Subject: Unmanned patrol boats with trailers

Our harbour police watch a port and a long estuary. We need an unmanned rigid inflatable boat, 4.8 m long, on its own road trailer. Please plan for ten a year. It runs by remote control or along waypoints, but one or two people must be able to climb in and drive it home when the autonomous equipment is dead.

It carries 250 kg of crew or equipment, patrols for four hours at 10 knots and tows with a line pull of up to 1,500 N. It must float with its load when any one air chamber is flat. Steering from full lock to full lock, 30 degrees each way, may take four seconds. A stop given aboard or by radio must cut engine and drives without relying on software.

We supply the engine from our fleet stock: a 60 hp long-shaft outboard with power trim and a 16 A alternator. It needs a transom 508 mm high and 46 mm thick. Its four M12 bolts sit in two rows 203 mm apart, 327 mm wide above and 251 mm below. It pushes with up to 3,200 N. Its tiller hole is 203 mm from the steering axis, about which peaks reach 620 N m.

On the road, boat and trailer together stay under 2.55 m wide, 4 m high with aerials up, and 850 kg with full fuel; the payload travels in the truck. The truck has a 50 mm ball and a seven-pin 12 V socket. Everything lives in salt water and tropical sun, and the trailer is backed into the sea. Petrol spaces are ventilated to ISO 11105.

We can pay about €80,000 for each boat, complete with trailer. The builder is a metal fabrication and plastics workshop. It cannot laminate, and its plate rolls make only cylinders.

The designer's answer:

**What the water and the road ask**

Afloat, the boat has to carry itself and 250 kg. I estimate 580 kg for the fuelled boat, so 830 kg in all. The engine pushes on the transom with 3,200 N, far below its bolts, and kicks the steering with 620 N m. On the road the limits are 2.55 m by 4 m and 850 kg.

I start with the collar, since it sets both length and beam. A 480 mm tube, with its centres 1,610 mm apart aft, gives 2.12 m over the rubbing strake and 4.78 m from its tails to the bow. It encloses about 1.7 m³. Four baffles make five chambers. The largest, round the bow, holds about 0.44 m³; with that one flat, 1.25 m³ remains, or some 1,280 kg of lift against 830 kg.

**A hull without a mould**

A laminated hull is the usual answer, but this builder cannot laminate. At ten boats a year, a bought-in hull mould would also weigh on the €80,000. I choose welded 5052 aluminium plate: laser-cut parts need no tooling, and slots in keel, frames and stringers locate each other.

The rolls shape the bow. Each 5 mm bottom plate is flat, with 17 degrees of deadrise, until 2.7 m forward at the keel. There it turns up round a cylinder of 2 m radius whose axis is skewed by 30 degrees. The collar sits in rolled 3 mm cradles, eleven in all, so every bend in the collar is a mitre between straight lengths.

The transom is 6 mm plate, a 36 mm plywood core and a 4 mm inner plate: 46 mm together. It stands 511 mm above the bottom skin. A 3 mm pad protects it from the engine brackets.

With the engine down, the propeller is about 320 mm below the pad's lower edge, so full thrust makes 3,200 × 0.32 = 1,020 N m. The upper bolts, 237 mm above that edge, pull with 4.3 kN, and the brackets push there with 3,200 + 4,300 = 7.5 kN. A 6 × 90 mm beam across the inside takes this to the stringers. Taking the whole push alone it would see about 990 N m, or 122 MPa, against 193 MPa for unwelded plate. Welding softens its aft edge, but there the transom plate helps as a flange.

**People on a boat that needs none**

A person may have to drive, so wheel, lever, console and bench stay. A console on the centre line, 520 mm wide, would leave only about 215 to 285 mm on each side. I shift it 150 mm to starboard, which opens a way of about 360 mm to port.

Console, bench, backrest and fuel tank are rotationally moulded HDPE with 6 mm walls. Four simple hollow moulds suit ten sets a year; injection tools would not. HDPE grows with heat, so the feet that bolt it to the deck have slots, and highly loaded bolts pass through to backing plates.

The tank holds about 59 litres under the bench. It may swell by 3% in petrol, which is 11 mm at each end, so its chocks stand 16 mm off on soft foam. The bench has two louvres, each with 76 × 7 × 6 = 3,190 mm² free.

**Steering an engine that also tilts**

A geared motor on the steering axis would have to reach the 620 N m peak. From a 0.5 N m motor, which peaks at 1 N m, that means 620:1, where there is only the engine's own pivot tube. A hydraulic ram is strong enough, but brings a pump, oil and two hoses that must follow the tilt. An electric ram needs one cable.

I hang it on a rod through the engine's tilt tube, so it tilts with the engine. A fixed 20 mm shaft carries rollers; a threaded tube with 2.54 mm lead turns round them and takes the housing along. A 12 V motor drives the tube through a 2:1 belt. The force is 2π × 0.5 × 2 / 0.00254 = 2,470 N, or about 1,980 N at 80% efficiency, and I count on 1,840 N after guides and wipers. At full lock the tiller's arm is 203 × cos 30° = 176 mm, which gives 320 N m; I rate it at 310, and 620 at the motor's peak.

Full travel is 203 mm and the housing has 204. At 180 W the motor turns at 3,440 rpm, so the ram moves at 73 mm/s and crosses in 2.8 s. A spring brake holds it when power fails. A 620 N m kick brings it up to 620 / 0.176 × 0.00254 / (2π × 2) = 0.71 N m, a rating that its order must still name.

The housing is sawn box section. Its caps are milled, because they hold bearings, guides and seals in line; tie rods close it.

**Three ways to stop**

Stop button, lanyard and radio stop lie in series with the relay coils for ignition, starter, trim and drives. Opening any of them cuts all four, whatever the computer does; lights, radio and bilge pump stay on. When a crew drives on the key, button and lanyard still cut engine and drives. The radio stop needs its own way into the key's circuit, since the receiver's first contact also opens when the receiver dies and would strand the crew. A second contact closes only on a stop command and trips a latching relay in the power box. That relay cuts the key's ignition, starter, trim and drives, which draw 1 + 0.3 + 0.3 + 0.5 = 2.1 A of the 5 A it can carry. It stays as it is without power, so a dead receiver still lets the crew drive home. To reset it, they press the stop button and release it: a third contact closes the relay while the other two hold everything off. Wheel and lever speak directly to the steering and engine-control drives, and the key has its own engine harness, so a crew needs neither autopilot nor radio.

Two 75 Ah batteries separate starting from electronics. Electronics, lidar and lights take about 20 A against the alternator's 16 A; four hours cost some 16 Ah, plus what the steering draws.

Most antennas, lamps and cameras stand on a stern arch of bent 28 mm stainless tube, bolted to the transom's folded top. Two ducts under the deck join stern and console: engine and power cables to starboard, arch cables to port. The ram's cable hangs in a bight in the well, for its stroke and the tilt.

**The trailer**

Its frame is welded S355 box section, hot-dip galvanised, with 12 mm holes to drain zinc and sea water. Axle, wheels, winch and coupling are bought. The boat rests on keel rollers and two carpeted bunks, whose posts are clamped to the frame.

**Building and mending it**

The hull is welded and painted, foam is poured under the deck, and the collar is glued in. Tank, batteries and electronics go onto the open deck; console and bench are lowered over them. Afterwards the batteries and electronics case come out through 436 × 240 mm hatches.

**Against the brief**

The model that follows doesn't yet include the trailer brakes, nor the spare drives or hand controls, called for below; they hold up its release.

- Length: met, 4.78 m over the collar. The engine reaches further aft when it is tilted up.
- Road width: met, 2.28 m over the mudguards.
- Road height: met, 3.48 m at the antenna tips.
- Mass: to be weighed. The fuelled boat's 580 kg and a trailer of some 215 kg (110 in frame tube, 70 in bought parts, 35 in the rest) make 795 kg.
- Trailer brakes: missed where 750 kg is the unbraked limit. An empty tank saves only 59 × 0.74 = 44 kg, so there the trailer needs a braked axle and an overrun coupling. Still to be worked out are brakes and a coupling that match each other, a hand brake, and the brake rod's way under the cross beams, which hang 75 mm lower than the drawbar. All this may add up to 850 − 795 = 55 kg and must stand being backed into the sea.
- Payload and one flat chamber: met on volume; trim and stability, worst with an aft chamber flat, are to be calculated and tested.
- Endurance: to be tested. The tank allows 59 / 4 = 14.7 litres an hour. The charge needs measuring too, as the alternator may give less than 16 A at 10 knots.
- Steering time: 2.8 s by calculation, to be tested under load.
- Steering torque: the 620 N m peak is just reached, with no margin. To be tested; if it falls short, a 2.5:1 belt adds a quarter and still crosses in 3.5 s.
- Engine thrust: met at rest, 122 MPa in the beam against 193; fatigue at its welds is to be worked out.
- Towing: to be tested. The tow post's three 12 mm pillars see about 140 MPa at 1,500 N, against 205, but the transom's 6 mm folded top under the post must also hold; its stress has yet to be calculated.
- Stops independent of software: met aboard and by radio, also when a crew drives on the key. With a dead receiver, button and lanyard are all that the crew has; whether the police accept that is still to be asked.
- Remote control and waypoints: computer, autopilot and radio are drawn; software and radio range are still to be proved.
- Driving without autonomy: met only while both drives work. There is no mechanical link from the wheel. If the steering drive dies too, a hexagon key turns the motor against its brake, 160 turns from lock to lock, too slow to steer home by. If the engine-control drive dies, wheel and lever lose their supply. Spare drives or hand controls must be designed for both cases.
- Engine fit, ball and socket: met. The pad adds 3 mm to the transom's 46, which the length of the bolts allows.
- ISO 11105: met on area, 3,190 mm² at each louvre for 3,000; the flow through the bench is to be tested.
- Salt water and sun: to be tested, first on the ram's steel screw behind its wipers. The heat in the electronics case needs a sum.
- Price: not costed; parts and hours must be added up before release. Mould-free plate, simple hollow moulds and bought running gear serve it.

Other trade-offs remain. Plain HDPE has no barrier layer, so some vapour would pass the tank's walls. Under a seat that is a fire risk, so the moulded tank is fluorinated, a bought-in step that adds to its price. What little still passes is left to the louvres. The ram's yoke clears the engine cowl by an estimated 10 mm at full lock, to be checked on the first boat. On the trailer, the engine tilts only between about 5 and 50 degrees. Long plates have their edges filed by hand, which costs labour.

design.py (build123d, millimetres) builds the pieces and their assembly, and ends with product, the parts list, where each made piece names the folder of its shop programs. Its other words: bodies: what moves as one, the first standing still; joins: how the copies of a body hold; joints: a tree, each at 0 in the pose drawn; loops: pins that close a linkage; couples: gears, screws, belts and cables; cables: drawn only; order: each copy with the way it comes from, and how far; show: about six seconds of the product at work; carries: the load of its use; yearly: how many are made in a year; spec: the ratings, loads, sizes and flows of such a product; turn: leaves its place by turning; drives: what moves each axis; tools: tool points with their payload; unit: two parts of one bought reducer or screw. Part 1 of 7:

FILE: design.py
"""Unmanned rigid inflatable boat on its road trailer. x to starboard, y forward, z up."""
import math
from functools import cache

from build123d import *


X, Y, Z = Vector(1, 0, 0), Vector(0, 1, 0), Vector(0, 0, 1)
SIDES = (1, -1)  # starboard, port
UP = (Align.CENTER, Align.CENTER, Align.MIN)
CLEAR = {3: 3.4, 4: 4.5, 5: 5.5, 6: 6.6, 8: 9, 10: 11, 12: 13}  # clearance holes
PITCH = {3: 0.5, 4: 0.7, 5: 0.8, 6: 1, 8: 1.25, 10: 1.5, 12: 1.75}
WELD_GAP = 0.1
LEAD_IN = 0.5
EDGE_BREAK = 0.3  # milled or filed on pieces too long for the tumbler
FLANGE_T = 5  # flanges of bought units
INSERT_HOLE, LEAD_HOLE, CAMERA_HOLE, HARNESS_HOLE = 7, 12, 16, 30
FINE_PITCH = 1.5  # glands, plugs and panel sockets
FLOAT_HOLE = 7.5  # for M6 screws into a moulding, which grows with heat


def sin(degrees):
    return math.sin(math.radians(degrees))


def cos(degrees):
    return math.cos(math.radians(degrees))


def tan(degrees):
    return math.tan(math.radians(degrees))


def grid(wide, long):
    return [(i * wide / 2, k * long / 2) for k in SIDES for i in SIDES]


def pair(wide, y=0):
    return [(wide / 2, y), (-wide / 2, y)]


def facing(origin, z_dir, x_dir):
    return Plane(origin, x_dir, z_dir).location


# ---- Collar
TUBE_R = 240
FABRIC = 1.2
COLLAR_PLAN = [(805, -300), (805, 1400), (705, 2450), (505, 3250), (330, 3700), (185, 3950)]  # seams on the centre line
STERN_Z, WAIST_Z, SHEER = 762, 828, 6.4  # heights of the first two seams, and the rise ahead of them
NODES = [Vector(x, y, WAIST_Z + (y - COLLAR_PLAN[1][1]) * tan(SHEER) if k else STERN_Z) for k, (x, y) in enumerate(COLLAR_PLAN)]
NODES += [Vector(-p.X, p.Y, p.Z) for p in NODES[::-1]]
CONE_LONG, CONE_TIP_R, CONE_LAP = 272, 56, 50
CAP_FROM, CAP_WALL = 243, 2.9
CONE_TAPE_WIDE, CONE_SEAM, CAP_TAPE_FROM = 30, 22, 218  # the seam lies so far inboard of the top
BAFFLES = [(0, 1570), (2, 700)]  # sleeve and place along it
VALVE_AT = {0: 1010, 2: 200, 5: COLLAR_PLAN[-1][0]}
VALVE_HOLE = 32
TAPE_WIDE = 80
HINGE_TAPE_ARC, HINGE_TAPES = (4, 18), [(400, 1660), (30, 1020)]  # degrees on the cradle and on the collar; runs along the first two sleeves
PATCH_LONG, PATCH_ARC, PATCH_T = 160, 39, 2
PATCH_ROWS = [115 + 490 * group + 175 * row for group in range(3) for row in range(2)]
PATCH_ANGLES = (-17, 26)  # outboard from the top
STRAKE_WIDE, STRAKE_HIGH, STRAKE_DROP, TAIL_SWEEP = 64, 16, 9, 27
HANDLES = [(0, 135, 61), (0, 1600, 55), (1, 330, 8), (1, 900, 35), (2, 200, 8)]  # sleeve, place along it, angle outboard
STRAPS_AT, STRAP_WIDE, STRAP_T = (550, 690), 30, 1.5  # along the first two sleeves

DEADRISE = 17
KEEL_Z = 396  # inside of the bottom at the centre line
FOREFOOT_Y, FOREFOOT_R, FOREFOOT_SKEW = 2700, 2000, 30  # the bottom is rolled up to the stem
BOTTOM_T, SIDE_T, CRADLE_T, KEEL_T, FRAME_T, DECK_T, TRANSOM_T = 5, 5, 3, 6, 5, 5, 6
CHINE_PLAN = [(614, 60), (614, 1390), (557, 2425), (410, 3220), (278, 3671), (KEEL_T / 2 + WELD_GAP, 3935)]  # inside of the side plates
CHINE_LIP = 20
CRADLE_ARCS = [(-10, 46), (0, 65), (20, 80), (30, 90), (35, 95), (40, 100)]  # down from the inboard level
KEEL_PROUD = 10
DECK_Z = 600
FRAME_Y = [450 + 550 * k for k in range(4)] + [2400]  # the first four have horns that back the cradle
HORN_TIP, HORN_TOE = 15, 45  # inboard of the cradle
BOW_FLOORS, HALVING = [(3050, 650), (3350, 700)], 100  # place and top; how far below their tops frames cross the keel
STRINGER_X = 380
TAB, TABS_X = 40, (-420, -260, -90, 90, 260, 420)  # they come up through the deck, are welded from above and dressed flush
TABS_Y = [FRAME_Y[0] + 135 + 275 * k for k in range(8)]
FOAM_HOLE, FOAM_HOLES = 25, [p for y in (575, 1275) for p in pair(140, y) + pair(640, y)]  # one to pour and one to vent each bay
DUCT_X, DUCT_Z, DUCT_D, DUCT_WALL = 150, 522, 70, 2
CABLE_SLOT_Y, CABLE_SLOT = 1650, (170, 80, 20)
LOCKER_Y, LOCKER_Z, HATCH_Y = 2750, 790, 3020
HATCH, HATCH_SCREWS = (300, 170), grid(330, 200)
SPRAY_RAIL_X, SPRAY_RAIL_LONG = 330, FRAME_Y[-1] - FRAME_Y[0]  # it ends under frames
PUMP_AT, PUMP_SCREWS = Pos(62, 290, 445), [(0, 42), (0, -42)]
RAKE = 12
TRANSOM_TOP = Vector(0, 30, 902)
TRANSOM = Plane(TRANSOM_TOP, X, (0, -cos(RAKE), -sin(RAKE)))  # its aft face: y up the slope, z aft
TRANSOM_HALF = 585
LEDGE_STEPS = [(300, 52), (430, 135), (TRANSOM_HALF, 215)]  # the folded top: out to x, so wide
CORE_T, CORE_SIZE, CORE_V, ENGINE_PLATE_T = 36, (540, 320), -190, 4
THRUST_BEAM_WIDE, THRUST_BEAM_V, ARCH_KNEE_X, KNEE_TOE_Y, LIMBER_R = 90, -388, 548, 400, 25
ENGINE_HOLES, ENGINE_STEP = pair(327, -51) + pair(251, -254), 19  # ABYC S-12 outboard pattern, and the pitch of the brackets' holes
ENGINE_BOLTS = [(x, v - 2 * ENGINE_STEP) for x, v in ENGINE_HOLES]  # in the third of four
ENGINE_PAD, ENGINE_PAD_V, ENGINE_PAD_SCREWS = (380, 292, 3), -180, pair(330, -308)
EYES, EYE_PITCH = pair(618, -98), 40
SCUPPERS, SCUPPER_D, SCUPPER_BORE, SCUPPER_SEAT = pair(596, -350), 48, 42, -20
DRAIN, DRAIN_D = (0, -482), 25
SOUNDER, SOUNDER_SCREWS, SOUNDER_CABLE_D, SOUNDER_CLIPS = (241, -395), pair(30), 6, (-58, -176, -312)
SOUNDER_PAD_T = 8  # keeps the screws out of the hull
BILGE_HOSE_D, HOSE_CLIP, CLIP_SCREW, CLIP_T = 19, Pos(402, 110, TRANSOM_TOP.Z), [(20, 0)], 2
BUILDER_PLATE, PLAQUE_T, PLAQUE_SCREWS = (400, -72), 1, pair(72)
TRANSOM_SCREWS = ENGINE_PAD_SCREWS + [(BUILDER_PLATE[0] + x, BUILDER_PLATE[1]) for x, _ in PLAQUE_SCREWS]
TOW_PILLAR_D, TOW_HEAD = 12, (35, 29, 32)
TOW_POST, TOW_BOLTS, TOW_PILLAR_R, TOW_HIGH = Pos(345, 105, TRANSOM_TOP.Z), [(0, 34), (0, -34)], 17, 80

# ---- Outboard
TILT, TILT_RANGE, TRAILER_TILT = 34, (-4, 65), 8  # it runs at 0, with the anti-ventilation plate 22 above the bottom
STEER, STEER_LOCK = -15, 30
TILT_PIN = Vector(0, 115, 938)
STEER_BACK, ENGINE_DROP, CRANK_BACK, CAM_BACK, PROP_DROP = 160, 15, 125, 315, 660
SWIVEL_TUBE_D, SWIVEL_TUBE_Z = 56, (-318, 39)
TILLER, TILLER_Z = 203, (45, 59)
TILT_TUBE_D, TILT_TUBE_BORE, TILT_TUBE_HALF = 25, 16.2, 135
BRACKET_X, BRACKET_FLANGE = (74, 100), 14
SWIVEL = Pos(TILT_PIN) * Rot(-TILT, 0, 0)
ENGINE = SWIVEL * Pos(0, -STEER_BACK, -ENGINE_DROP) * Rot(0, 0, STEER)
CRANK = ENGINE * Pos(0, -CRANK_BACK, 0)
CAM = ENGINE * Pos(0, -CAM_BACK, 0)
GEARS = CRANK * Pos(0, 0, -PROP_DROP) * Rot(90, 0, 0)  # where the shafts meet; z aft
PROP_PITCH, PROP_PHASE, PROP_HUB = 330, 60, (163, 298)
PINION_TEETH, GEAR_TEETH = 13, 24
TRIM_FOOT, TRIM_HEAD = Vector(0, 47, 592), (0, -109, -80)  # the trim cylinder's pins, on the boat and on the swivel bracket
TRIM_LINE = (SWIVEL * Pos(TRIM_HEAD)).position - TRIM_FOOT
TRIM = facing(TRIM_FOOT, TRIM_LINE, X)
# Sections up the engine: z, aft end, front end, half width, fullness
COWL = [(140, -513, 172, 190, 2.8), (205, -497, 166, 192, 2.9), (270, -474, 152, 190, 3), (335, -446, 130, 185, 3), (400, -412, 98, 176, 3),
        (455, -380, 45, 162, 3), (497, -352, -35, 140, 2.9), (524, -325, -115, 104, 2.7), (537, -285, -180, 52, 2.4)]
COWL_TAPER, TILT_SWITCH = 0.3, (-309, 106)
PAN = [(60, -470, 110, 145, 2.6), (78, -497, 160, 174, 2.7), (104, -512, 182, 189, 2.8), (134, -516, 180, 193, 2.8)]
APRON = [(-180, -344, -80, 57, 2.8), (-120, -372, -82, 68, 2.8), (-60, -404, -82, 86, 2.8), (0, -438, -76, 110, 2.8), (60, -464, -55, 136, 2.8)]
LEG = [(-436, -455, -42, 55, 2.4), (-404, -446, -46, 53, 2.4), (-380, -398, -52, 52, 2.5), (-348, -354, -60, 51, 2.6), (-298, -341, -68, 51, 2.7),
       (-240, -339, -75, 52, 2.8), (-180, -342, -82, 55, 2.8)]
CASE_HEAD = [(-504, -468, 2, 33, 2.2), (-473, -463, 8, 38, 2.2), (-442, -457, 14, 50, 2.3)]
CASE_BOLTS = pair(92, -225) + pair(66, -50)
STRUT = [(-658, -270, -9, 25, 2), (-615, -254, -4, 24, 2), (-560, -258, -1, 25, 2), (-506, -286, 0, 29, 2)]
SKEG = [(-832, -298, -221, 3, 2), (-791, -291, -147, 5, 2), (-743, -284, -62, 7, 2), (-690, -278, -20, 9, 2)]
BLADE = [(31, 66, 12, 0), (52, 94, 10, 0), (75, 120, 8, 3), (100, 124, 6, 8), (120, 102, 4, 14), (133, 64, 3, 19), (139, 22, 2, 22)]  # radius, chord, thickness, skew
CYLINDER_Z = [150 + 68 * k for k in range(4)]
DECK_OF_BLOCK = 395

# ---- Steering ram
RAM_STROKE = 204
SCREW_X, MOTOR_X = -32, 34
SCREW_LEAD, SHAFT_D, SHAFT_FLATS = 2.54, 20, 16
BARREL, BARREL_WALL, BARREL_R, BARREL_HALF = (140, 80), 4, 8, 127
BARREL_FACE, PILOT_PLAY = 3.5, 0.06  # the wall that is left at each milled end, and the spigot's clearance in it
CAP_T, CAP_LIP, SPIGOT = 35, 2, 4
CAP_TOP = BARREL[1] / 2 + CAP_LIP
BEARING = (35, 62, 14)  # 6007 with C4 clearance, as both rings are pressed
ROD_SEAL, GUIDE = (30, 7), (23, 15)
GUIDE_Z = BEARING[2] - SPIGOT + 2
SHIM_T = 0.3  # chosen on assembly for 0.05 of end float
CORD, CORD_GROOVE = 2, (2.5, 1.5)  # squeezed 25%
CAP_BORES = [(BEARING[1] - 0.02, -SPIGOT, BEARING[2] + SHIM_T - SPIGOT), (BEARING[1] - 8, 0, GUIDE_Z), (SHAFT_D + 1, 0, CAP_T),
             (GUIDE[0], GUIDE_Z, GUIDE_Z + GUIDE[1]), (ROD_SEAL[0], CAP_T - ROD_SEAL[1], CAP_T)]  # bearing seat, relief, shaft way, guide seat, seal seat
RAM_CABLE_D, RAM_GLAND_D, HAND_PLUG_D, PORT_TAP = 13, 20, 12, 14
TIE_RODS, TIE_ROD_LONG = grid(118, 58), 340
MOTOR_D, MOTOR_FACE, MOTOR_LONG, BRAKE_LONG = 57, 92, 110, 34
MOTOR_HOLES, MOTOR_SPACER = [(0, -24), (24, 0), (0, 24)], (10, CLEAR[5])
MOTOR_SCREWS = [(MOTOR_X + x, y) for x, y in MOTOR_HOLES]
BELT_Z, BELT_WIDE, PULLEY_TEETH = 104, 15, (36, 18)  # HTD 5M
YOKE_T, YOKE_SCREWS_X, YOKE_TAP = 8, (0, 20), 14
YOKE_SCREWS = [(s * (BARREL_HALF + CAP_T / 2), x) for s in SIDES for x in YOKE_SCREWS_X]
YOKE_EYE, YOKE_EYE_D, YOKE_NOSE = (0, SCREW_X - 78), 19.5, 20
YOKE_WAIST = (80, -30)  # clears the cowl at full lock
BALL_D, BALL_BORE, BALL_WIDE, RACE_D, RACE_WIDE = 18, 10, 12, 22, 7  # ISO 12240-1 series G, tilts 18 degrees each way
BUSH_NECK, BUSH_FLANGE, BUSH_BORE, TILLER_BUSH_HIGH = (14, 3), 22, 10.2, 5
BALL_Z = TILLER_Z[1] + TILLER_BUSH_HIGH + BALL_WIDE / 2
ARM_LONG, ARM_T, ARM_R, ARM_POCKET = 108, 24, 18, 14
ARM_X = BARREL_HALF + CAP_T + RAM_STROKE / 2 + 4
ARM_SOCKET, ARM_SOCKET_R = (SHAFT_FLATS + 0.06, SHAFT_D + 0.2), 4.5  # takes the flats of the shaft
SHAFT_HALF, END_TAP = ARM_X + ARM_POCKET, 19
SUPPORT_ROD_D, ROD_SPACER = 16, (25, 17)


def ram_angles(steer):
    """The ram hangs between its arms, which swing in the tilt tube, and the ball on the tiller: how far the arms and the housing point up."""
    ball, link = Vector(TILLER * cos(steer) - STEER_BACK, BALL_Z - ENGINE_DROP), Vector(YOKE_EYE[1] - SCREW_X, CAP_TOP + RACE_WIDE / 2)
    arms = ball.get_angle(X) - math.degrees(math.acos((ball.length ** 2 + ARM_LONG ** 2 - link.length ** 2) / (2 * ball.length * ARM_LONG)))
    return arms, (ball - Vector(cos(arms), sin(arms)) * ARM_LONG).get_angle(X) - link.get_angle(X)


RAM_SHIFT, (ARM_RISE, RAM_RISE) = -TILLER * sin(STEER), ram_angles(STEER)
ARM_WAY = Vector(0, cos(ARM_RISE), sin(ARM_RISE)) * ARM_LONG
RAM = SWIVEL * facing(ARM_WAY + X * RAM_SHIFT, X, (0, cos(RAM_RISE), sin(RAM_RISE))) * Pos(-SCREW_X, 0)  # z along the stroke, x forward, y up
YOKE = RAM * facing((0, CAP_TOP, 0), Y, Z)
CAPS = [RAM * Pos(0, 0, BARREL_HALF), RAM * Pos(0, 0, -BARREL_HALF) * Rot(180, 0, 0)]
ARMS = [SWIVEL * facing((s * ARM_X, 0, 0), s * X, ARM_WAY) for s in SIDES]
MOTOR = RAM * Pos(MOTOR_X, 0, MOTOR_FACE)

# ---- Arch and mast
HOOP_D, HOOP_WALL, HOOP_BEND = 28, 2, 70
HOOP_FOOT_X, HOOP_TOP_X, HOOP_HIGH, HOOP_LEAN = 485, 392, 864, 8.5
HOOP_Y, HOOP_PITCH = 66, 125
FOOT_T, FOOT_SIZE, FOOT_BOLTS = 6, (96, 176), grid(68, 56)
FOOT_Y = HOOP_Y + HOOP_PITCH / 2
HOOP = Pos(0, HOOP_Y, TRANSOM_TOP.Z + 3) * Rot(HOOP_LEAN, 0, 0)
HOOP_PATH = [(-HOOP_FOOT_X, 0), (-HOOP_TOP_X, HOOP_HIGH), (HOOP_TOP_X, HOOP_HIGH), (HOOP_FOOT_X, 0)]
RUNG_D, COPE_START = 20, 6
RUNG_AT, SIDE_LIGHT_AT = (0.345, 0.675), 0.755  # shares of the leg
PLATFORM_T, PLATFORM_HALF, PLATFORM_Y, WING_X = 3, 400, (-88, 245), 485
PLATFORM = Pos(0, 0, (HOOP * Pos(0, 0, HOOP_HIGH)).position.Z + HOOP_D / 2 + PLATFORM_T + 0.1)  # its top face
RISER_SIZE, RISER_SCREWS = (84, 60, 24), pair(50)
STUB_X, STUB_Y, STUB_D, STUB_LONG, STUB_TIP, STUB_LEAN = 312, 12, 34, 225, 5, 1.3
MOUNT_HIGH, MOUNT_THREAD, MOUNT_PITCH, MOUNT_STUD = 66, 25.4, 1.814, 18  # 1"-14 marine antenna thread
ANTENNA_D, ANTENNA_LONG, ANTENNA_OFF = 30, 1600, 46
BEACON, CAMERA, CAN, LAMPS = (148, 30), (-178, 30), (0, 108), pair(896, -28)
JUNCTION_PLUGS = [(x, 48) for x in (-44, -22, 0, 22, 44)]
JUNCTION_GLANDS = {"beacon": (1, 12, 39), "starboard lamp": (1, -12, 39), "camera": (1, 26, 87), "starboard light": (1, -2, 17),
                   "port lamp": (-1, -15, 39), "port light": (-1, -2, 92), "data": (-1, 4, 55), "lighting": (-1, 24, 55)}  # end, y, depth
JUNCTION_END = 73
JUNCTION, JUNCTION_SCREWS, DOME = (-272, 0), pair(60, -33), (-315, 165)
CAMERA_STAND = (130, 90, 100)
BEACON_RISER = (160, 120, 24)
TIE_WIDE, TIE_T, MAST_TIES, RAIL_TIES = 5, 1.2, (-45, -105, -165), (-100, -45, 50, 120)  # below the lidar; along the console rail
SENSOR_SCREWS, LIGHT_SCREWS, LIDAR_SCREWS = pair(36), [(0, 36), (0, -36)], [(0, 30), (0, -30)]
MAST = PLATFORM * Pos(0, -15, 0)
MAST_T, MAST_POST, MAST_R, MAST_FOOT, MAST_BOLTS = 6, 35, 4, (130, 110), pair(90, -19) + pair(90, 40)
MAST_DRAIN = 12  # under the post, through foot and platform
SHELF_Z, SHELF_ARMS = 198, (-185, 145)
FORK_Z, FORK_SIZE = 384, (110, 56, 80)
CROWN_SIZE = (128, 25, 194)
MID_SHELF_Z = FORK_Z + FORK_SIZE[2] + MAST_T  # top faces
TOP_SHELF_Z = MID_SHELF_Z + CROWN_SIZE[2] + MAST_T
GUARD_D, GUARD_HIGH, GUARD_T = 118, 96, 6

SHELL, SHELL_R = 6, 25
CONSOLE = Pos(150, 1560, DECK_Z)
CONSOLE_WIDE = 520
CONSOLE_SIDE = [(0, 0), (735, 0), (735, 380), (470, 380), (400, 900), (130, 900), (0, 560)]
CONSOLE_LONG, CONSOLE_HIGH = CONSOLE_SIDE[1][0], CONSOLE_SIDE[4][1]
FLOOR_RIM = 35
DASH = Plane((0, *CONSOLE_SIDE[6]), X, X.cross(Vector(0, *CONSOLE_SIDE[5]) - Vector(0, *CONSOLE_SIDE[6]))).location
BROW = Plane((0, *CONSOLE_SIDE[4]), -X, X.cross(Vector(0, *CONSOLE_SIDE[3]) - Vector(0, *CONSOLE_SIDE[4]))).location
AFT_FACE = Plane.XZ.location
HELM_BOSS, HELM_UP = (96, 22), 162  # radius and height of the moulded boss, and its place up the dash
HELM, HELM_HOLE, HELM_SCREWS = DASH * Pos(0, HELM_UP, HELM_BOSS[1]), 70, grid(80, 80)
WHEEL_D, WHEEL_OUT, WHEEL_HUB = 340, 145, (88, 122)
GAUGES, GAUGE_HOLE = [DASH * Pos(x, 303) for x in (-145, 0, 145)], 60
STOP, STOP_HOLE, BEZEL_T = DASH * Pos(128, 60), 22.5, 2
SWITCHES, SWITCH_HOLE, SWITCH_SCREWS = AFT_FACE * Pos(140, 450), (100, 50), pair(128)
ISOLATOR, ISOLATOR_HOLE, ISOLATOR_SCREWS = AFT_FACE * Pos(175, 320), 36, pair(62)
LEVER_BOSS, BOSS_DRAFT = (184, 210, 24), 10  # the moulded pad under the lever box
LEVER_BOX, LEVER_SCREWS = facing((CONSOLE_WIDE / 2 + LEVER_BOSS[2], 178, 590), X, Y), grid(146, 130)
LEVER_OUT, LEVER_LEADS = 64, facing((CONSOLE_WIDE / 2, 250, 190), X, Y)
LEVER = CONSOLE * LEVER_BOX * Pos(0, -20, LEVER_OUT)
CONSOLE_HATCH = facing((-CONSOLE_WIDE / 2, 225, 300), -X, -Y)  # for the actuators and fuses
SERVICE_HATCHES = [facing((0, CONSOLE_LONG, 190), Y, -X), BROW * Pos(0, -290)]  # batteries and electronics case come out through them
SERVICE_HATCH, SERVICE_SCREWS = (436, 240), [(x, s * 134) for x in (-180, 0, 180) for s in SIDES]
CONSOLE_VENTS, VENT_WINDOW, VENT_SCREWS = [facing((-CONSOLE_WIDE / 2, y, z), -X, -Y) for y, z in ((570, 280), (190, 690))], (90, 90, 10), pair(124)
WHIP_FOOT = facing((-CONSOLE_WIDE / 2, 200, 840), -X, -Y)
DISPLAYS, DISPLAY_SCREWS = [Pos(x, 235, CONSOLE_HIGH) for x in (-85, 135)], pair(80, -52)
SCREEN_SCREWS, SCREEN_T = [(x, -55) for x in (-180, 0, 180)], 5
TOP_LEAD = (30, 330)  # leads of the displays and the bridge
RAIL_D, RAIL_BEND, RAIL_Y, RAIL_Z, RAIL_BOLT_Z = 25, 95, 300, (620, 1140), [455 + 100 * k for k in range(5)]
RAIL_LUG, RAIL_LUG_Y, RAIL_BOLT_OFF = (38, 436, 5), RAIL_Y + 29, 4
RAIL_X = CONSOLE_WIDE / 2 + RAIL_D / 2 + 0.1
RAIL_PATH = [(-RAIL_X, RAIL_Z[0]), (-RAIL_X, RAIL_Z[1]), (RAIL_X, RAIL_Z[1]), (RAIL_X, RAIL_Z[0])]
BRIDGE_RISE, BRIDGE_POSTS = 42, (-170, 170)
BRIDGE = Pos(0, RAIL_Y, RAIL_Z[1] + BRIDGE_RISE + PLATFORM_T)
BRIDGE_UNITS, BRIDGE_ROW = {"Bow camera": -175, "Compass": 10, "Link whip": 242}, 30
BRIDGE_SCREWS = [(x + dx, BRIDGE_ROW) for x in BRIDGE_UNITS.values() for dx, _ in SENSOR_SCREWS]
CLEAT, CLEAT_T, CLEAT_HOLE_Z, CLEAT_BOLTS = (60, 60, 110), 6, 44, [(x, 0) for x in (-38, 0, 38)]
CLEAT_SLOT, CLEAT_FEET = (18, 9), [facing((x, -CLEAT_HOLE_Z, 38), Y, Z) for x, _ in pair(50)]  # the slots take up the moulding's size
BACKING_T, BACKING_WIDE, HELM_BACKING_D = 4, 30, 140  # plates inside the mouldings, under the nuts
CONSOLE_CLEATS = [facing((s * CONSOLE_WIDE / 2, y, CLEAT_HOLE_Z), s * X, s * Y) for s in SIDES for y in (110, 625)]
BENCH_SIZE = (850, 610, 355)
BENCH = Pos(0, 825, DECK_Z)
BENCH_CLEATS = [facing((s * BENCH_SIZE[0] / 2, y, CLEAT_HOLE_Z), s * X, s * Y) for s in SIDES for y in (-220, 220)]
BENCH_AFT = Pos(0, -BENCH_SIZE[1] / 2, 0) * AFT_FACE
BENCH_HATCH, FILTER, FUEL_HOLE = BENCH_AFT * Pos(150, 205), BENCH_AFT * Pos(-140, 200), BENCH_AFT * Pos(-300, 275)
FILTER_SCREWS = pair(98)
BENCH_VENTS = [facing((-250, BENCH_SIZE[1] / 2, 85), Y, -X), facing((-BENCH_SIZE[0] / 2, 200, 268), -X, -Y)]  # for fuel vapour
LOUVRE, LOUVRES = (76, 7), [13 * k - 30 for k in range(6)]  # 3,190 mm2, for the 3,000 of ISO 11105
BREATHER, BREATHER_SCREWS = facing((-BENCH_SIZE[0] / 2, 60, 305), -X, -Y), pair(56)  # lets the tank's vapour out of the bench
BACK_SIZE, BACK_R = (BENCH_SIZE[0], 295, 50), (90, 30)
BACK = Pos(0, -100, 598) * AFT_FACE  # middle of the backrest, from the bench
STAY_T, STAY_WIDE, STAY_BOLT_Z, STAY_SCREW_Z, STAY_TUBE_Z = 5, 44, [58 + 60 * k for k in range(5)], (500, 590), 425
BACK_PAD, SEAT_PAD, PAD_FOAM, PAD_R, PAD_EDGE = (740, 230, 9), (780, 290, 18), 36, 50, 12  # the boards, and the foam on them
PAD_SCREWS = pair(360)
SEAT_PAD_AT, BACK_PAD_AT = Pos(0, 130, BENCH_SIZE[2]), BACK * Rot(0, 180, 0) * Pos(0, 0, BACK_SIZE[2] / 2)
TANK_SIZE, TANK_R, TANK = (720, 390, 240), 30, Pos(0, 800, DECK_Z)  # 59 litres
FILLER, FILLER_D, PICKUP, PICKUP_D, VENT_VALVE = (-120, -135), 44, (-300, -60), 24, (-120, 85)  # on the tank
FILLER_HOSE, HOSE_Z, HOSE_TAIL = (48, 38), (7, 107), 32  # outside and bore, its ends above the tank, and its lap on each spigot
CLAMP_WIDE, CLAMPS_IN = 10, (8, 21)  # two clamps from each end
FILLER_SCREWS, TANK_SEAL_WALL, GROMMET_LIP = pair(72), 4, 3
TANK_RIBS = (-178, -62, 62, 178)
TANK_STRAPS_X, HOLD_T, HOLD_WIDE, HOLD_FOOT = (-220, 220), 2, 30, 36
STRAP_PAD_T, STRAP_PAD_GAP, SIDE_PAD_Z, SIDE_PAD_LONG = 6, 4, 110, 120  # foam, squeezed by a third
TANK_PAD_T, TANK_PAD_GAP, TANK_PAD_OUT, TANK_FOOT = 20, 16, 90, 43  # thick foam lets the tank swell 3% in petrol

# ---- Inside the console
BATTERY_SIZE, POLES, BATTERIES = (168, 258, 214), [(45, 95), (45, -95)], CONSOLE * Pos(0, 546, 0)
POLE_D, POLE_HIGH, FUSE_HIGH = 17, 18, 40
BATTERY_STRAP, CHOCK = BATTERIES * Pos(0, -25), (10, 40, 160)
RACK_T, RACK_WIDE, RACK_Y, RACK_HIGH, RACK_FOOT = 3, 250, (135, 365), 470, 32
RACK_BOLTS = [(s * 108, y) for s in SIDES for y in (RACK_Y[0] - 20, RACK_Y[1] + 20)]
RACK_TOP, RACK_WEB_Z = Pos(0, sum(RACK_Y) / 2, RACK_HIGH), (60, 400)
FAN_SIZE, FAN_BORE, FAN_FLANGE, FAN_SCREWS = (80, 25), 76.4, 4, grid(71.5, 71.5)
RACK_FACE = Pos(0, RACK_Y[0], 0) * AFT_FACE
ACTUATOR_X, ACTUATOR_TOP, ACTUATOR_OUT = {"throttle": 40, "shift": -40}, 435, 42
ACTUATOR_SHUT, ACTUATOR_STROKE, ACTUATOR_TUBE, ACTUATOR_SPACER = 185, 70, 33, (16, CLEAR[6])
ACTUATOR_SET = {"throttle": 0, "shift": ACTUATOR_STROKE / 2}  # idle, neutral
SADDLE_Z, ANCHOR_Z, BLOCK_T, BLOCK_WIDE, BLOCK_SCREWS = 300, 70, 16, 64, pair(48)
CABLE_END_D, SADDLE_BORE, BLOCK_TAP = 12, ACTUATOR_TUBE + 0.3, 12
BUFFERS, BUFFER_HIGH = grid(190, 160), 20
CHASSIS_SIZE, CHASSIS_T = (430, 290), 5
CHASSIS = CONSOLE * Pos(0, sum(RACK_Y) / 2, RACK_HIGH + BUFFER_HIGH + CHASSIS_T)  # its top face
HOOD_RIM, HOOD_HIGH, HOOD_T = 24, 75, 2.7
GASKET_T, GASKET_GAP = 4.5, 3  # foam, squeezed until the hood lies on its standoffs
HOOD_SCREWS = [(100 * k, s * 136) for k in range(-2, 3) for s in SIDES] + grid(412, 90)
SOCKET_ROWS = ((168, 30, ("engine", "ram", "throttle", "helm", "contactor", "actuators", "drives")),
               (-168, 24, ("shift", "stop antenna", "stop", "port link", "arch", "starboard link", "camera", "whip", "supply")))  # x, pitch, cables from aft
SOCKETS = {name: (x, pitch * (k - len(names) // 2)) for x, pitch, names in SOCKET_ROWS for k, name in enumerate(names)}
SOCKET_KINDS = {"Power": ("ram", "drives", "supply"), "Antenna": ("stop antenna", "port link", "starboard link", "whip"),
                "Signal": ("engine", "throttle", "helm", "contactor", "actuators", "shift", "stop", "arch", "camera")}
SOCKET_D, SOCKET_TAIL, COUPLING_Z, PLUG_LONG = {"Power": 20, "Antenna": 12, "Signal": 16}, 8, (5, 15), 48
BOARD_SIZE, BOARD_AT, BOARD_HOLES, BOARD_LIFT = (150, 90), (0, -68), [(x, y) for x in (-70, 0, 70) for y in (-40, 40)], 7
RELAYS = {"ignition": 12, "starter": 40, "trim up": 40, "trim down": 40, "contactor": 24}  # ohms of what each one switches
BOARD_PLUGS = {"supply": (-67, -14), "stop": (-67, 14), "inputs": (18, 38), **{name: (20 * k - 30, -37) for k, name in enumerate(RELAYS)}}
BOARD_T, BOARD_CORNER, STANDOFF_D, STANDOFFS = 1.6, 3, {3: 4.2, 4: 7.1}, [(BOARD_AT[0] + x, BOARD_AT[1] + y) for x, y in BOARD_HOLES]
MODULE_SCREWS = pair(30)
MODULES = {"Computer": ((0, 78), (120, 72, 40)), "Autopilot": ((0, 10), (64, 44, 22)), "Steering drive": ((100, 28), (70, 56, 30)),
           "Radio router": ((-100, 28), (70, 56, 30)), "Actuator driver": ((116, -36), (50, 50, 20)), "Converter": ((-114, -36), (66, 62, 26)),
           "Stop receiver": ((-126, 86), (44, 40, 20))}  # place, size
PORTS = {"Computer": ("router", "camera", "autopilot", "supply"), "Autopilot": ("supply", "computer", "relays", "bus"),
         "Steering drive": ("bus out", "bus in", "feedback", "minus", "u", "plus", "v", "w"),
         "Radio router": ("port link", "whip", "arch", "starboard link", "supply", "computer"),
         "Actuator driver": ("bus out", "bus in", "shift", "supply", "throttle"),
         "Converter": ("arch", "input", "camera", "receiver", "relays", "router", "autopilot", "computer"),
         "Stop receiver": ("antenna", "buttons", "relays", "supply")}  # keyed sockets in two rows
PORT, PORT_PITCH, PORT_HIGH, PORT_PLUG = (9, 7), (14, 18), 7, (1, 14)
CONTACTOR = Pos(0, RACK_Y[1], 330) * Rot(0, 0, 180) * AFT_FACE
POWER_STUDS = {"house": (-64, -28), "start": (-32, -28), "negative": (0, -28)}  # the charge relay lies between the first two
POWER_OUTLETS = {"coil": (32, -28), "key": (64, -28), **{name: (32 * k - 64, 25) for k, name in enumerate(("drives", "actuators", "services", "fan", "control"))}}
POWER_WAY_HIGH = 52

# ---- Trailer
BEAM, BEAM_WALL, RAIL_WALL, BEAM_R = (50, 80), 3, 4, 6
DIP_HOLE, DIP_HOLE_IN = 12, 45  # vents and drains for the zinc bath and the slipway
CRUSH_TUBE, CRUSH_HOLE = (17.2, 13.2), 17.4  # welded in where bolts clamp across a box section
RAIL_OUT, RAIL_LEVEL, RAIL_SPAN = 870, 385, (-40, 2850)
CROSS_Y, CROSS_LEVEL, CROSS_HALF, CROSS_RISE = (-15, 1600, 2500), 310, 405, 9.5
DRAWBAR, DRAWBAR_SPAN, NOSE_ANGLE = (80, 80), (3425, 5000), 32
WING_LONG, NOSE_LONG = (RAIL_OUT - BEAM[0] / 2 - CROSS_HALF) / cos(CROSS_RISE), (RAIL_OUT - DRAWBAR[0] / 2) / sin(NOSE_ANGLE)
TIE_Y = DRAWBAR_SPAN[0] - BEAM[0] / 2
TIE_HALF = RAIL_OUT - (TIE_Y - RAIL_SPAN[1]) * tan(NOSE_ANGLE) - BEAM[0] / 2 / cos(NOSE_ANGLE)
ROLLER_SIZE, ROLLER_BACK, LUG_T = (60, 270), 60, 5
SPINDLE_D, LUG_X = 20, ROLLER_SIZE[1] / 2 + 0.5
ROLLER_Z = KEEL_Z - KEEL_PROUD - ROLLER_SIZE[0] / 2
POST, POST_R, POST_X, POST_FOOT = 40, 8, 604, 240
POSTS_Y = [y + (BEAM[0] + POST) / 2 for y in CROSS_Y[:2]]
BUNK, BUNK_SPAN, BUNK_PLATE = (90, 45), (-140, 1900), (70, 112, 5)
BUNK_SCREWS, CARPET = [(0, 42), (0, -42)], 3
BUNK_R, PILOT, BUNK_PILOTS = 10, (5.5, 34), [y + dy for y in POSTS_Y for _, dy in BUNK_SCREWS]
BUNK_STACK = CARPET + BUNK[1] + BUNK_PLATE[2]
POST_TOP = KEEL_Z + POST_X * tan(DEADRISE) - (BOTTOM_T + BUNK_STACK) / cos(DEADRISE)
CLAMP_PLATE, U_BOLT_D, U_BOLT_HOLES = (76, 140, 8), 8, grid(49, 108)
U_BOLT_TIP, U_BOLT_THREAD, U_BOLT_BEND, U_BOLT_BACK = 21, 30, 10, -BEAM[0] - POST - U_BOLT_D / 2
U_BOLT_PATH = [(s * U_BOLT_HOLES[0][0], z) for s, z in ((-1, U_BOLT_TIP), (-1, U_BOLT_BACK), (1, U_BOLT_BACK), (1, U_BOLT_TIP))]
AXLE_Y, TRACK, TYRE = 1126, 2060, (522, 155)
RIM_R, RIM_LIP = 152, 11  # 12 inch
AXLE_BOLTS_Y, WHEEL_BOLTS = (AXLE_Y + 50, AXLE_Y + 230), [(50, 0), (0, 50), (-50, 0), (0, -50)]
GUARD_HALF, GUARD_WIDE, GUARD_TOP, GUARD_X = 345, 196, 605, 1040
GUARD_EDGE, GUARD_LIPS, GUARD_RIB = 28, (24, 46), (100, 4)  # inner and outer lip; the wheel can rise 75 under it
STEP_X, STEP_TOP, STEP_SIZE, STEP_T = 1000, 448, (80, 210, 42), 3
STEP_GUSSETS = (32, 66)  # from the mudguard
STEP_SCREWS, REFLECTOR_DROP = [(x, -26) for x in (-70, 0, 70)], 72
LAMP_PLATE, LAMP_T, LAMP_SCREWS, NUMBER_PLATE = (176, 84), 6, pair(124), (240, 100)
NUMBER_SCREWS = pair(110, -60)
TRAILER_PLATE, TRAILER_PLATE_SIZE = Pos(-744, CROSS_Y[0] - BEAM[0] / 2, 392) * AFT_FACE, (250, 88, 40)
TRAILER_PLUG = Pos(0, 4700, RAIL_LEVEL + DRAWBAR[1] / 2)
BIGHT_X, BIGHT_Y, BIGHT_DROP = -90, (-250, -130), 290  # from the plug: spare lead that reaches the vehicle's socket
WINCH_Y, WINCH_POST, WINCH_HIGH, WINCH_BOLTS, BOW_STOP_Z = 4340, 60, 340, pair(96), 735
WINCH, BOW_ARM = Pos(0, WINCH_Y, RAIL_LEVEL + DRAWBAR[1] / 2 + WINCH_HIGH), 307
COUPLING_Y, JOCKEY_Y = (4860, 4950), (4520, 4620)
COUPLING_HALF = DRAWBAR[0] / 2 + 4
LOOP_WIRE, LOOP_DROP, LOOP_BEND, LOOP_EYE_D, LOOP_EYE_T, LOOP_TANG = 6, 250, 40, 26, 3, 40


# ---- Shared features
def turned(profile, blend=0):
    """A body of revolution about z from (radius, z) corners."""
    with BuildPart() as body:
        with BuildSketch(Plane.XZ) as half:
            Polygon(*profile, align=None)
            if blend:
                fillet([v for v in half.vertices() if v.X > 0.01], blend)
        revolve(axis=Axis.Z)
    return body.part


@cache
def ring(outside, bore, z0, z1):
    with BuildPart() as body:
        with BuildSketch(Plane.XY.offset(z0)):
            Circle(outside / 2)
            if bore:
                Circle(bore / 2, mode=Mode.SUBTRACT)
        extrude(amount=z1 - z0)
    return body.part


def pad(wide, long, z0, z1, corner, edge=0):
    """A block with round corners, and a round upper edge if asked."""
    with BuildPart() as body:
        with BuildSketch(Plane.XY.offset(z0)):
            RectangleRounded(wide, long, corner)
        extrude(amount=z1 - z0)
        if edge:
            fillet(body.edges().group_by(Axis.Z)[-1], edge)
    return body.part


def block(x0, x1, y0, y1, z0, z1, edge=0):
    with BuildPart() as body:
        with Locations((x0, y0, z0)):
            Box(x1 - x0, y1 - y0, z1 - z0, align=Align.MIN)
        if edge:
            fillet(body.edges(), edge)
    return body.part


def pins(points, d, z0, z1, at=Pos()):
    """Round bars along z at the points: bosses, or holes when subtracted."""
    return [at * Pos(x, y) * ring(d, 0, z0, z1) for x, y in points]


def tapped_hole(d, deep, pitch=0):
    """A blind thread along z, with the drilled hole and its point beyond."""
    pitch = pitch or PITCH[d]
    core, end = round(d - pitch, 1) / 2, deep + 3 * pitch
    return turned([(0, 0), (d / 2, 0), (d / 2, deep), (core, deep), (core, end), (0, end + core / tan(59))])


def across(d, x0, x1, y=0, z=0):
    """A round bar along x."""
    return facing((0, y, z), X, Y) * ring(d, 0, x0, x1)


def flat(wide, long, t, corner, *holes):
    """A plate on z = 0 with groups of holes, each (points, diameter)."""
    with BuildPart() as plate:
        with BuildSketch():
            RectangleRounded(wide, long, corner)
            for points, d in holes:
                with Locations(*points):
                    Circle(d / 2, mode=Mode.SUBTRACT)
        extrude(amount=t)
    return plate.part


def edges_broken(blank, t, is_open=lambda edge: True, form=chamfer):
    """A plate with the open stretches of its outline chamfered or rounded on both faces."""
    with BuildPart() as plate:
        add(blank)
        skins = plate.faces().filter_by(lambda face: all(abs(edge.length - t) > 0.01 for edge in face.edges()))
        rims = [edge for face in skins for edge in face.outer_wire().edges()]
        form([edge for edge in rims if rims.count(edge) == 1 and is_open(edge)], EDGE_BREAK)
    return plate.part


def folded(corners, t, radii):
    """The section of a folded sheet from the corners of its middle line and the inside radius at each."""
    points = [Vector(p) for p in corners]
    ways = [(b - a).normalized() for a, b in zip(points, points[1:])]
    lefts = [Z.cross(w) for w in ways]
    shifts = [lefts[0], *((a + b) / (1 + a.dot(b)) for a, b in zip(lefts, lefts[1:])), lefts[-1]]
    faces = {s: [p + n * (s * t / 2) for p, n in zip(points, shifts)] for s in SIDES}
    radii = radii if isinstance(radii, tuple) else (radii,) * (len(points) - 2)
    with BuildSketch() as section:
        Polygon(*faces[-1], *faces[1][::-1], align=None)
        for k, radius in enumerate(radii, 1):
            inside = 1 if ways[k - 1].cross(ways[k]).Z > 0 else -1
            fillet(section.vertices().sort_by_distance(faces[inside][k])[0], radius)
            fillet(section.vertices().sort_by_distance(faces[-inside][k])[0], radius + t)
    return section.sketch


def channel(wide, long, high, t):
    """A folded U that stands on its legs."""
    x, z = (wide - t) / 2, high - t / 2
    with BuildPart() as body:
        extrude(Plane.XZ * folded([(-x, 0), (-x, z), (x, z), (x, 0)], t, 1.5 * t), long / 2, both=True)
    return body.part


def box_tube(size, long, start=0, end=0, wall=BEAM_WALL, corner=BEAM_R, bevel=False):
    """Rectangular tube along z. Its ends are sawn at an angle: across its width, or with bevel across its height."""
    slope = Y if bevel else X
    with BuildPart() as tube:
        with BuildSketch(Plane.XY.offset(-200)):
            RectangleRounded(*size, corner)
            RectangleRounded(size[0] - 2 * wall, size[1] - 2 * wall, corner - wall, mode=Mode.SUBTRACT)
        extrude(amount=long + 400)
        split(bisect_by=Plane((0, 0, 0), z_dir=Z - slope * tan(start)))
        split(bisect_by=Plane((0, 0, long), z_dir=slope * tan(end) - Z))
    return tube.part


def bent_tube(corners, d, wall, radius):
    """Tube, or rod if it has no wall, bent through corners in the xz plane."""
    with BuildPart() as tube:
        with BuildLine(Plane.XZ) as path:
            FilletPolyline(*corners, radius=radius)
        with BuildSketch(Plane(path.wire() @ 0, z_dir=path.wire() % 0)):
            Circle(d / 2)
            if wall:
                Circle(d / 2 - wall, mode=Mode.SUBTRACT)
        sweep(path=path.wire())
    return tube.part


def oval(z, aft, front, half, full, wall=0, taper=0):
    """A streamlined section: an ellipse at fullness 2, squarer above; a taper narrows its tail."""
    def power(v):
        return math.copysign(abs(v) ** (2 / full), v)
    turns = [15 * k - 4 * (full - 2) * sin(60 * k) for k in range(24)]
    points = [((half - wall) * power(round(sin(a), 9)) * (1 - taper * min(cos(a), 0) ** 2),
               (aft + front) / 2 + ((front - aft) / 2 - wall) * power(round(cos(a), 9)), z) for a in turns]
    return Face(Wire([Edge.make_spline([Vector(p) for p in points[::-1]], periodic=True, parameters=list(range(25)))]))


def sculpted(rows, wall=0, below=0, above=0, taper=0):
    """A smooth body through sections; with a wall, the room inside it, its ends moved out by below and above."""
    last = len(rows) - 1
    with BuildPart() as body:
        loft([oval(z - below * (k == 0) + above * (k == last), *rest, wall, taper) for k, (z, *rest) in enumerate(rows)])
    return body.part


def belt(r0, r1, span, t, z0, z1):
    """A belt round two wheels, the first at the origin and the second along x."""
    lean = math.degrees(math.asin((r0 - r1) / span))
    with BuildPart() as loop:
        with BuildSketch(Plane.XY.offset(z0)):
            for grow, mode in ((t, Mode.ADD), (0, Mode.SUBTRACT)):
                a, b = [Vector(x + (r + grow) * sin(lean), (r + grow) * cos(lean)) for x, r in ((0, r0), (span, r1))]
                with BuildLine():
                    Line(b, a)
                    ThreePointArc(a, (-r0 - grow, 0), (a.X, -a.Y))
                    Line((a.X, -a.Y), (b.X, -b.Y))
                    ThreePointArc((b.X, -b.Y), (span + r1 + grow, 0), b)
                make_face(mode=mode)
        extrude(amount=z1 - z0)
    return loop.part


def hexagon(flats, z0, z1):
    with BuildPart() as body:
        with BuildSketch(Plane.XY.offset(z0)):
            RegularPolygon(flats / 2, 6, major_radius=False)
        extrude(amount=z1 - z0)
    return body.part


def other_hand(shape):
    with BuildPart() as body:
        add(shape.mirror(Plane.YZ))
    return body.part


# ---- Collar: eleven mitred sleeves, numbered from the starboard tail round the bow
def heading(k):
    k = min(max(k, 0), len(NODES) - 2)
    return (NODES[k + 1] - NODES[k]).normalized()


def seam(k):
    return Plane(NODES[k], z_dir=heading(k - 1) + heading(k))


def flipped(v, side):
    return Vector(side * v.X, v.Y, v.Z)


def sleeve_at(k, side=1):
    """z along the sleeve from its aft seam, x toward the inside of the bend ahead."""
    inward = heading(k + 1) - heading(k) * heading(k).dot(heading(k + 1))
    return facing(flipped(NODES[k], side), flipped(heading(k), side), flipped(inward, side))


def tape_at(k, side):
    return facing(flipped(NODES[k], side), flipped(seam(k).z_dir, side), flipped(heading(k) - heading(k - 1), side))


def level_at(k):
    """z along the sleeve, x level and inboard, y up."""
    return facing(NODES[k], heading(k), Z.cross(heading(k)))


def on_tube(k, along, angle, side, radius=TUBE_R):
    """z out of the collar at an angle outboard from its top, x along it."""
    frame = Plane(level_at(k))
    out = frame.y_dir * cos(angle) - frame.x_dir * sin(angle)
    return facing(flipped(NODES[k] + heading(k) * along + out * radius, side), flipped(out, side), flipped(heading(k), side))


def tail_at(side):
    return facing(flipped(NODES[0], side), -heading(0), X)


def valve_at(k, side):
    return sleeve_at(k, side) * Pos(0, 0, VALVE_AT[k]) * Rot(0, 0, 60 * (k == 5)) * facing((TUBE_R, 0, 0), X, Z)


@cache
def mitred(k, outside, bore=0):
    """A length of the collar between its two seams, in the boat's frame."""
    with BuildPart() as body:
        add(level_at(k) * Rot(0, 0, 90) * ring(2 * outside, 2 * bore, -TUBE_R, (NODES[k + 1] - NODES[k]).length + TUBE_R))
        split(bisect_by=seam(k))
        split(bisect_by=seam(k + 1), keep=Keep.BOTTOM)
    return body.part


def sleeve(k):
    home = sleeve_at(k).inverse()
    with BuildPart() as panel:
        add(home * mitred(k, TUBE_R, TUBE_R - FABRIC))
        if k in VALVE_AT:
            add(home * valve_at(k, 1) * ring(VALVE_HOLE + 1, 0, -10, 10), mode=Mode.SUBTRACT)
    return panel.part


def make_aft_sleeve():
    return sleeve(0)


def make_starboard_waist_sleeve():
    return sleeve(1)


def make_port_waist_sleeve():
    with BuildPart() as panel:
        add(sleeve(1).mirror(Plane.XZ))
    return panel.part


def make_shoulder_sleeve():
    return sleeve(2)


def make_fore_sleeve():
    return sleeve(3)


def make_cheek_sleeve():
    return sleeve(4)


def make_bow_sleeve():
    return sleeve(5)


def seam_form(k, wide, outside, inside=0):
    """A short mitred length about a seam."""
    with BuildPart() as form:
        add(Rot(0, heading(k).get_angle(heading(k - 1)) / 2, 0) * ring(2 * outside, 2 * inside, -TUBE_R, TUBE_R))
        Box(4 * TUBE_R, 4 * TUBE_R, wide / 2, align=UP, mode=Mode.INTERSECT)
        mirror(about=Plane.XY)
    return form.part


def seam_tape(k):
    """It laps the insides of both sleeves at a seam."""
    return seam_form(k, TAPE_WIDE, TUBE_R - FABRIC, TUBE_R - 2 * FABRIC)


def make_waist_tape():
    return seam_tape(1)


def make_shoulder_tape():
    return seam_tape(2)


def make_fore_tape():
    return seam_tape(3)


def make_cheek_tape():
    return seam_tape(4)


def make_bow_tape():
    return seam_tape(5)


def cone_form(grow, skirt=CONE_LAP):
    """The shape of the tail, grown all round."""
    slope = math.degrees(math.atan2(TUBE_R - CONE_TIP_R, CONE_LONG - 16))
    shoulder, tip = (TUBE_R + grow, 16 + grow * tan(slope / 2)), (CONE_TIP_R + grow * tan(45 - slope / 2), CONE_LONG + grow)
    with BuildPart() as form:
        with BuildSketch(Plane.XZ) as half:
            Polygon((0, -skirt), (TUBE_R + grow, -skirt), shoulder, tip, (0, tip[1]), align=None)
            fillet(half.vertices().sort_by_distance((*shoulder, 0))[0], 45 + grow)
            fillet(half.vertices().sort_by_distance((*tip, 0))[0], 40 + grow)
        revolve(axis=Axis.Z)
    return form.part


def cone_shell(inner, outer):
    with BuildPart() as shell:
        add(cone_form(outer))
        add(cone_form(inner, CONE_LAP + 1), mode=Mode.SUBTRACT)
    return shell.part


def make_tail_cone():
    """Also the baffle between two chambers."""  # cones and mitred tapes are shaped over a plug, as the rolls bend only cylinders
    return cone_shell(-2 * FABRIC, -FABRIC)


def make_cone_cap():
    with BuildPart() as cap:
        add(cone_shell(-FABRIC, CAP_WALL - FABRIC))
        split(bisect_by=Plane.XY.offset(CAP_FROM))
    return cap.part


def cap_band():
    return ring(2 * TUBE_R, 0, CAP_TAPE_FROM, CAP_FROM)

def make_cone_tape():
    """Along the cone and round its cap."""
    with BuildPart() as tape:
        add([cap_band(), block(-CONE_TAPE_WIDE / 2, CONE_TAPE_WIDE / 2, 0, 2 * TUBE_R, 1, CAP_FROM)])
        add(cone_shell(-FABRIC, 0), mode=Mode.INTERSECT)
    return tape.part


def hinge_tape(k):
    """It covers the cradle's lower edge, which lies at x, and shields the glue from the spray."""
    (back, ahead), (start, end), step = HINGE_TAPE_ARC, HINGE_TAPES[k], math.degrees(FABRIC / TUBE_R)
    with BuildPart() as tape:
        for first, arc, lift, t in ((-back, back, CRADLE_T, FABRIC), (0, step, 0, CRADLE_T + FABRIC), (step, ahead, 0, FABRIC)):
            with BuildSketch(Plane.XZ.rotated((0, 0, first))):
                with Locations((TUBE_R + lift + t / 2, 0)):
                    Rectangle(t, end - start)
            revolve(axis=Axis.Z, revolution_arc=arc)
    return tape.part


def hinge_tape_at(k, side):
    at = level_at(k) * Pos(0, 0, sum(HINGE_TAPES[k]) / 2) * Rot(0, 0, -CRADLE_ARCS[k][1])
    return at * Rot(180, 0, 0) if side > 0 else port_place(at) * Rot(0, 0, 180)


def make_aft_hinge_tape():
    return hinge_tape(0)


def make_waist_hinge_tape():
    return hinge_tape(1)


def make_tread_patch():
    with BuildPart() as patch:
        with BuildSketch(Plane.XZ.rotated((-PATCH_ARC / 2, 0, 0))):
            with Locations((0, TUBE_R)):
                Rectangle(PATCH_LONG, PATCH_T, align=Align.MIN)
        revolve(axis=Axis.X, revolution_arc=PATCH_ARC)
    return patch.part


def strake_section(wide, seat):
    """A ribbed profile on a tube of radius seat, outboard at -x."""
    with BuildSketch() as section:
        with Locations((-seat, 0)):
            Rectangle(10, wide)
            with Locations((-4, wide / 5), (-4, -wide / 5)):
                RectangleRounded(2 * STRAKE_HIGH - 8, wide / 4, wide / 10)
        Circle(seat, mode=Mode.SUBTRACT)
    return section.sketch


@cache
def make_rubbing_strake():
    """One length of stock profile from tail to tail."""
    with BuildPart() as strake:
        section = level_at(0) * Rot(0, 0, STRAKE_DROP) * Pos(0, 0, -12) * strake_section(STRAKE_WIDE, TUBE_R)
        with BuildLine() as path:
            Polyline(NODES[0] - heading(0) * 12, *NODES[1:6], (NODES[5] + NODES[6]) / 2)
        sweep(section, path.wire(), transition=Transition.RIGHT)
        mirror(about=Plane.YZ)
    return strake.part


def make_starboard_tail_strake():
    """The strake's narrower run down the cone, in the cone's frame."""
    a, b = Vector(TUBE_R, 0, 16), Vector(CONE_TIP_R, 0, CONE_LONG)
    down = (b - a).normalized()
    section = Pos(TUBE_R + FABRIC, 0) * strake_section(40, TUBE_R)
    with BuildPart() as strake:
        loft([Rot(0, 0, -TAIL_SWEEP * (k / 4) ** 2) * facing(a + down * (6 + 67 * k), down, down.cross(Y)) * section for k in range(5)])
        add(cone_form(0) & cap_band(), mode=Mode.SUBTRACT)
    return strake.part


def make_port_tail_strake():
    return other_hand(make_starboard_tail_strake())


def make_grab_handle():
    with BuildPart() as handle:
        with BuildSketch(Plane.XY.offset(-8)):
            Ellipse(75, 46)
        extrude(amount=12)
        with BuildSketch(Plane.YZ):
            Ellipse(30, 34)
        extrude(amount=22, both=True)
        add(across(20, -30, 30, 0, 15), mode=Mode.SUBTRACT)
        add(across(2 * TUBE_R, -100, 100, 0, -TUBE_R), mode=Mode.SUBTRACT)
    return handle.part


def make_inflation_valve():
    with BuildPart() as valve:
        add(turned([(0, -4), (30, -4), (30, 3), (22, 6), (20, 11), (0, 11)]))
        add(across(2 * TUBE_R, -100, 100, 0, -TUBE_R), mode=Mode.SUBTRACT)
        add(ring(VALVE_HOLE, 0, -35, 2))
    return valve.part


# ---- Hull
def bottom_frame():
    """On the starboard bottom where its roll begins: x the way of the roll, y into the boat, z along the rolls."""
    outward = X * cos(DEADRISE) + Z * sin(DEADRISE)
    roll = outward * sin(FOREFOOT_SKEW) + Y * cos(FOREFOOT_SKEW)
    return Plane((0, FOREFOOT_Y, KEEL_Z), roll, roll.cross(outward.cross(Y)))


@cache
def above_bottom(lift):
    """All that lies over the starboard bottom plate."""
    with BuildPart() as room:
        with BuildSketch(bottom_frame()):
            with BuildLine():
                Polyline((FOREFOOT_R - lift, FOREFOOT_R), (-4000, FOREFOOT_R), (-4000, lift), (0, lift))
                RadiusArc((0, lift), (FOREFOOT_R - lift, FOREFOOT_R), lift - FOREFOOT_R)
            make_face()
        extrude(amount=4000, both=True)
    return room.part


def plan_prism(corners):
    with BuildPart() as prism:
        with BuildSketch():
            Polygon(*corners, align=None)
        extrude(amount=1500, dir=Z)
    return prism.part


def fitted(plane, t, corners, within=(), clear_of=()):
    """The part of a plate's outline whose square-cut edge, on both faces, stays within some bodies and clear of others."""
    outline = Face(Wire.make_polygon(corners))
    for level in (0, t):
        at = plane.offset(level).location
        face = outline.moved(at)
        for body in within:
            face = max(face.intersect(body.solid()).faces(), key=lambda f: f.area)
        for body in clear_of:
            face = max(face.cut(body.solid()).faces(), key=lambda f: f.area)
        outline = face.moved(at.inverse())
    return outline


def cradle_backs(sleeves):
    return [mitred(k, TUBE_R + CRADLE_T + WELD_GAP) for k in sleeves]


def inside_hull():
    half = [(x - WELD_GAP, y) for x, y in CHINE_PLAN]
    return [above_bottom(WELD_GAP), above_bottom(WELD_GAP).mirror(Plane.YZ), plan_prism(half + [(-x, y) for x, y in half[::-1]])]


def transom_y(z):
    """The inner face of the transom plate, with the gap for its welds."""
    return TRANSOM_TOP.Y + (TRANSOM_TOP.Z - z) * tan(RAKE) + (TRANSOM_T + 0.1) / cos(RAKE)


def bottom_z(x):
    return KEEL_Z + abs(x) * tan(DEADRISE)


@cache
def bottom_blank():
    keel, lip = KEEL_T / 2 + 0.1, CHINE_PLAN[0][0] + CHINE_LIP
    plan = [*[(x, transom_y(bottom_z(x) - BOTTOM_T * cos(DEADRISE)) - WELD_GAP) for x in (keel, lip)],
            *[(x + CHINE_LIP, y) for x, y in CHINE_PLAN[1:]], (keel, CHINE_PLAN[-1][1] + CHINE_LIP)]
    frame = bottom_frame()
    skin = [f for f in (above_bottom(0) & plan_prism(plan)).faces() if f.normal_at().Z < -0.3]
    with BuildPart() as plate:
        add(frame.location.inverse() * Solid.thicken(Shell(skin), BOTTOM_T))
    return plate.part


def make_starboard_bottom():  # the chine's lip is rounded; the edges at keel and transom are welded
    def on_chine(edge):
        x, y, _ = (bottom_frame().location * edge).center()
        return x > CHINE_LIP / 2 and y > FRAME_Y[0]

    return edges_broken(bottom_blank(), BOTTOM_T, on_chine, fillet)


def make_port_bottom():
    return other_hand(make_starboard_bottom())


def port_place(at):
    """Where the other hand of a starboard piece lies."""
    frame = Plane(at)
    return facing(flipped(frame.origin, -1), flipped(frame.z_dir, -1), -flipped(frame.x_dir, -1))
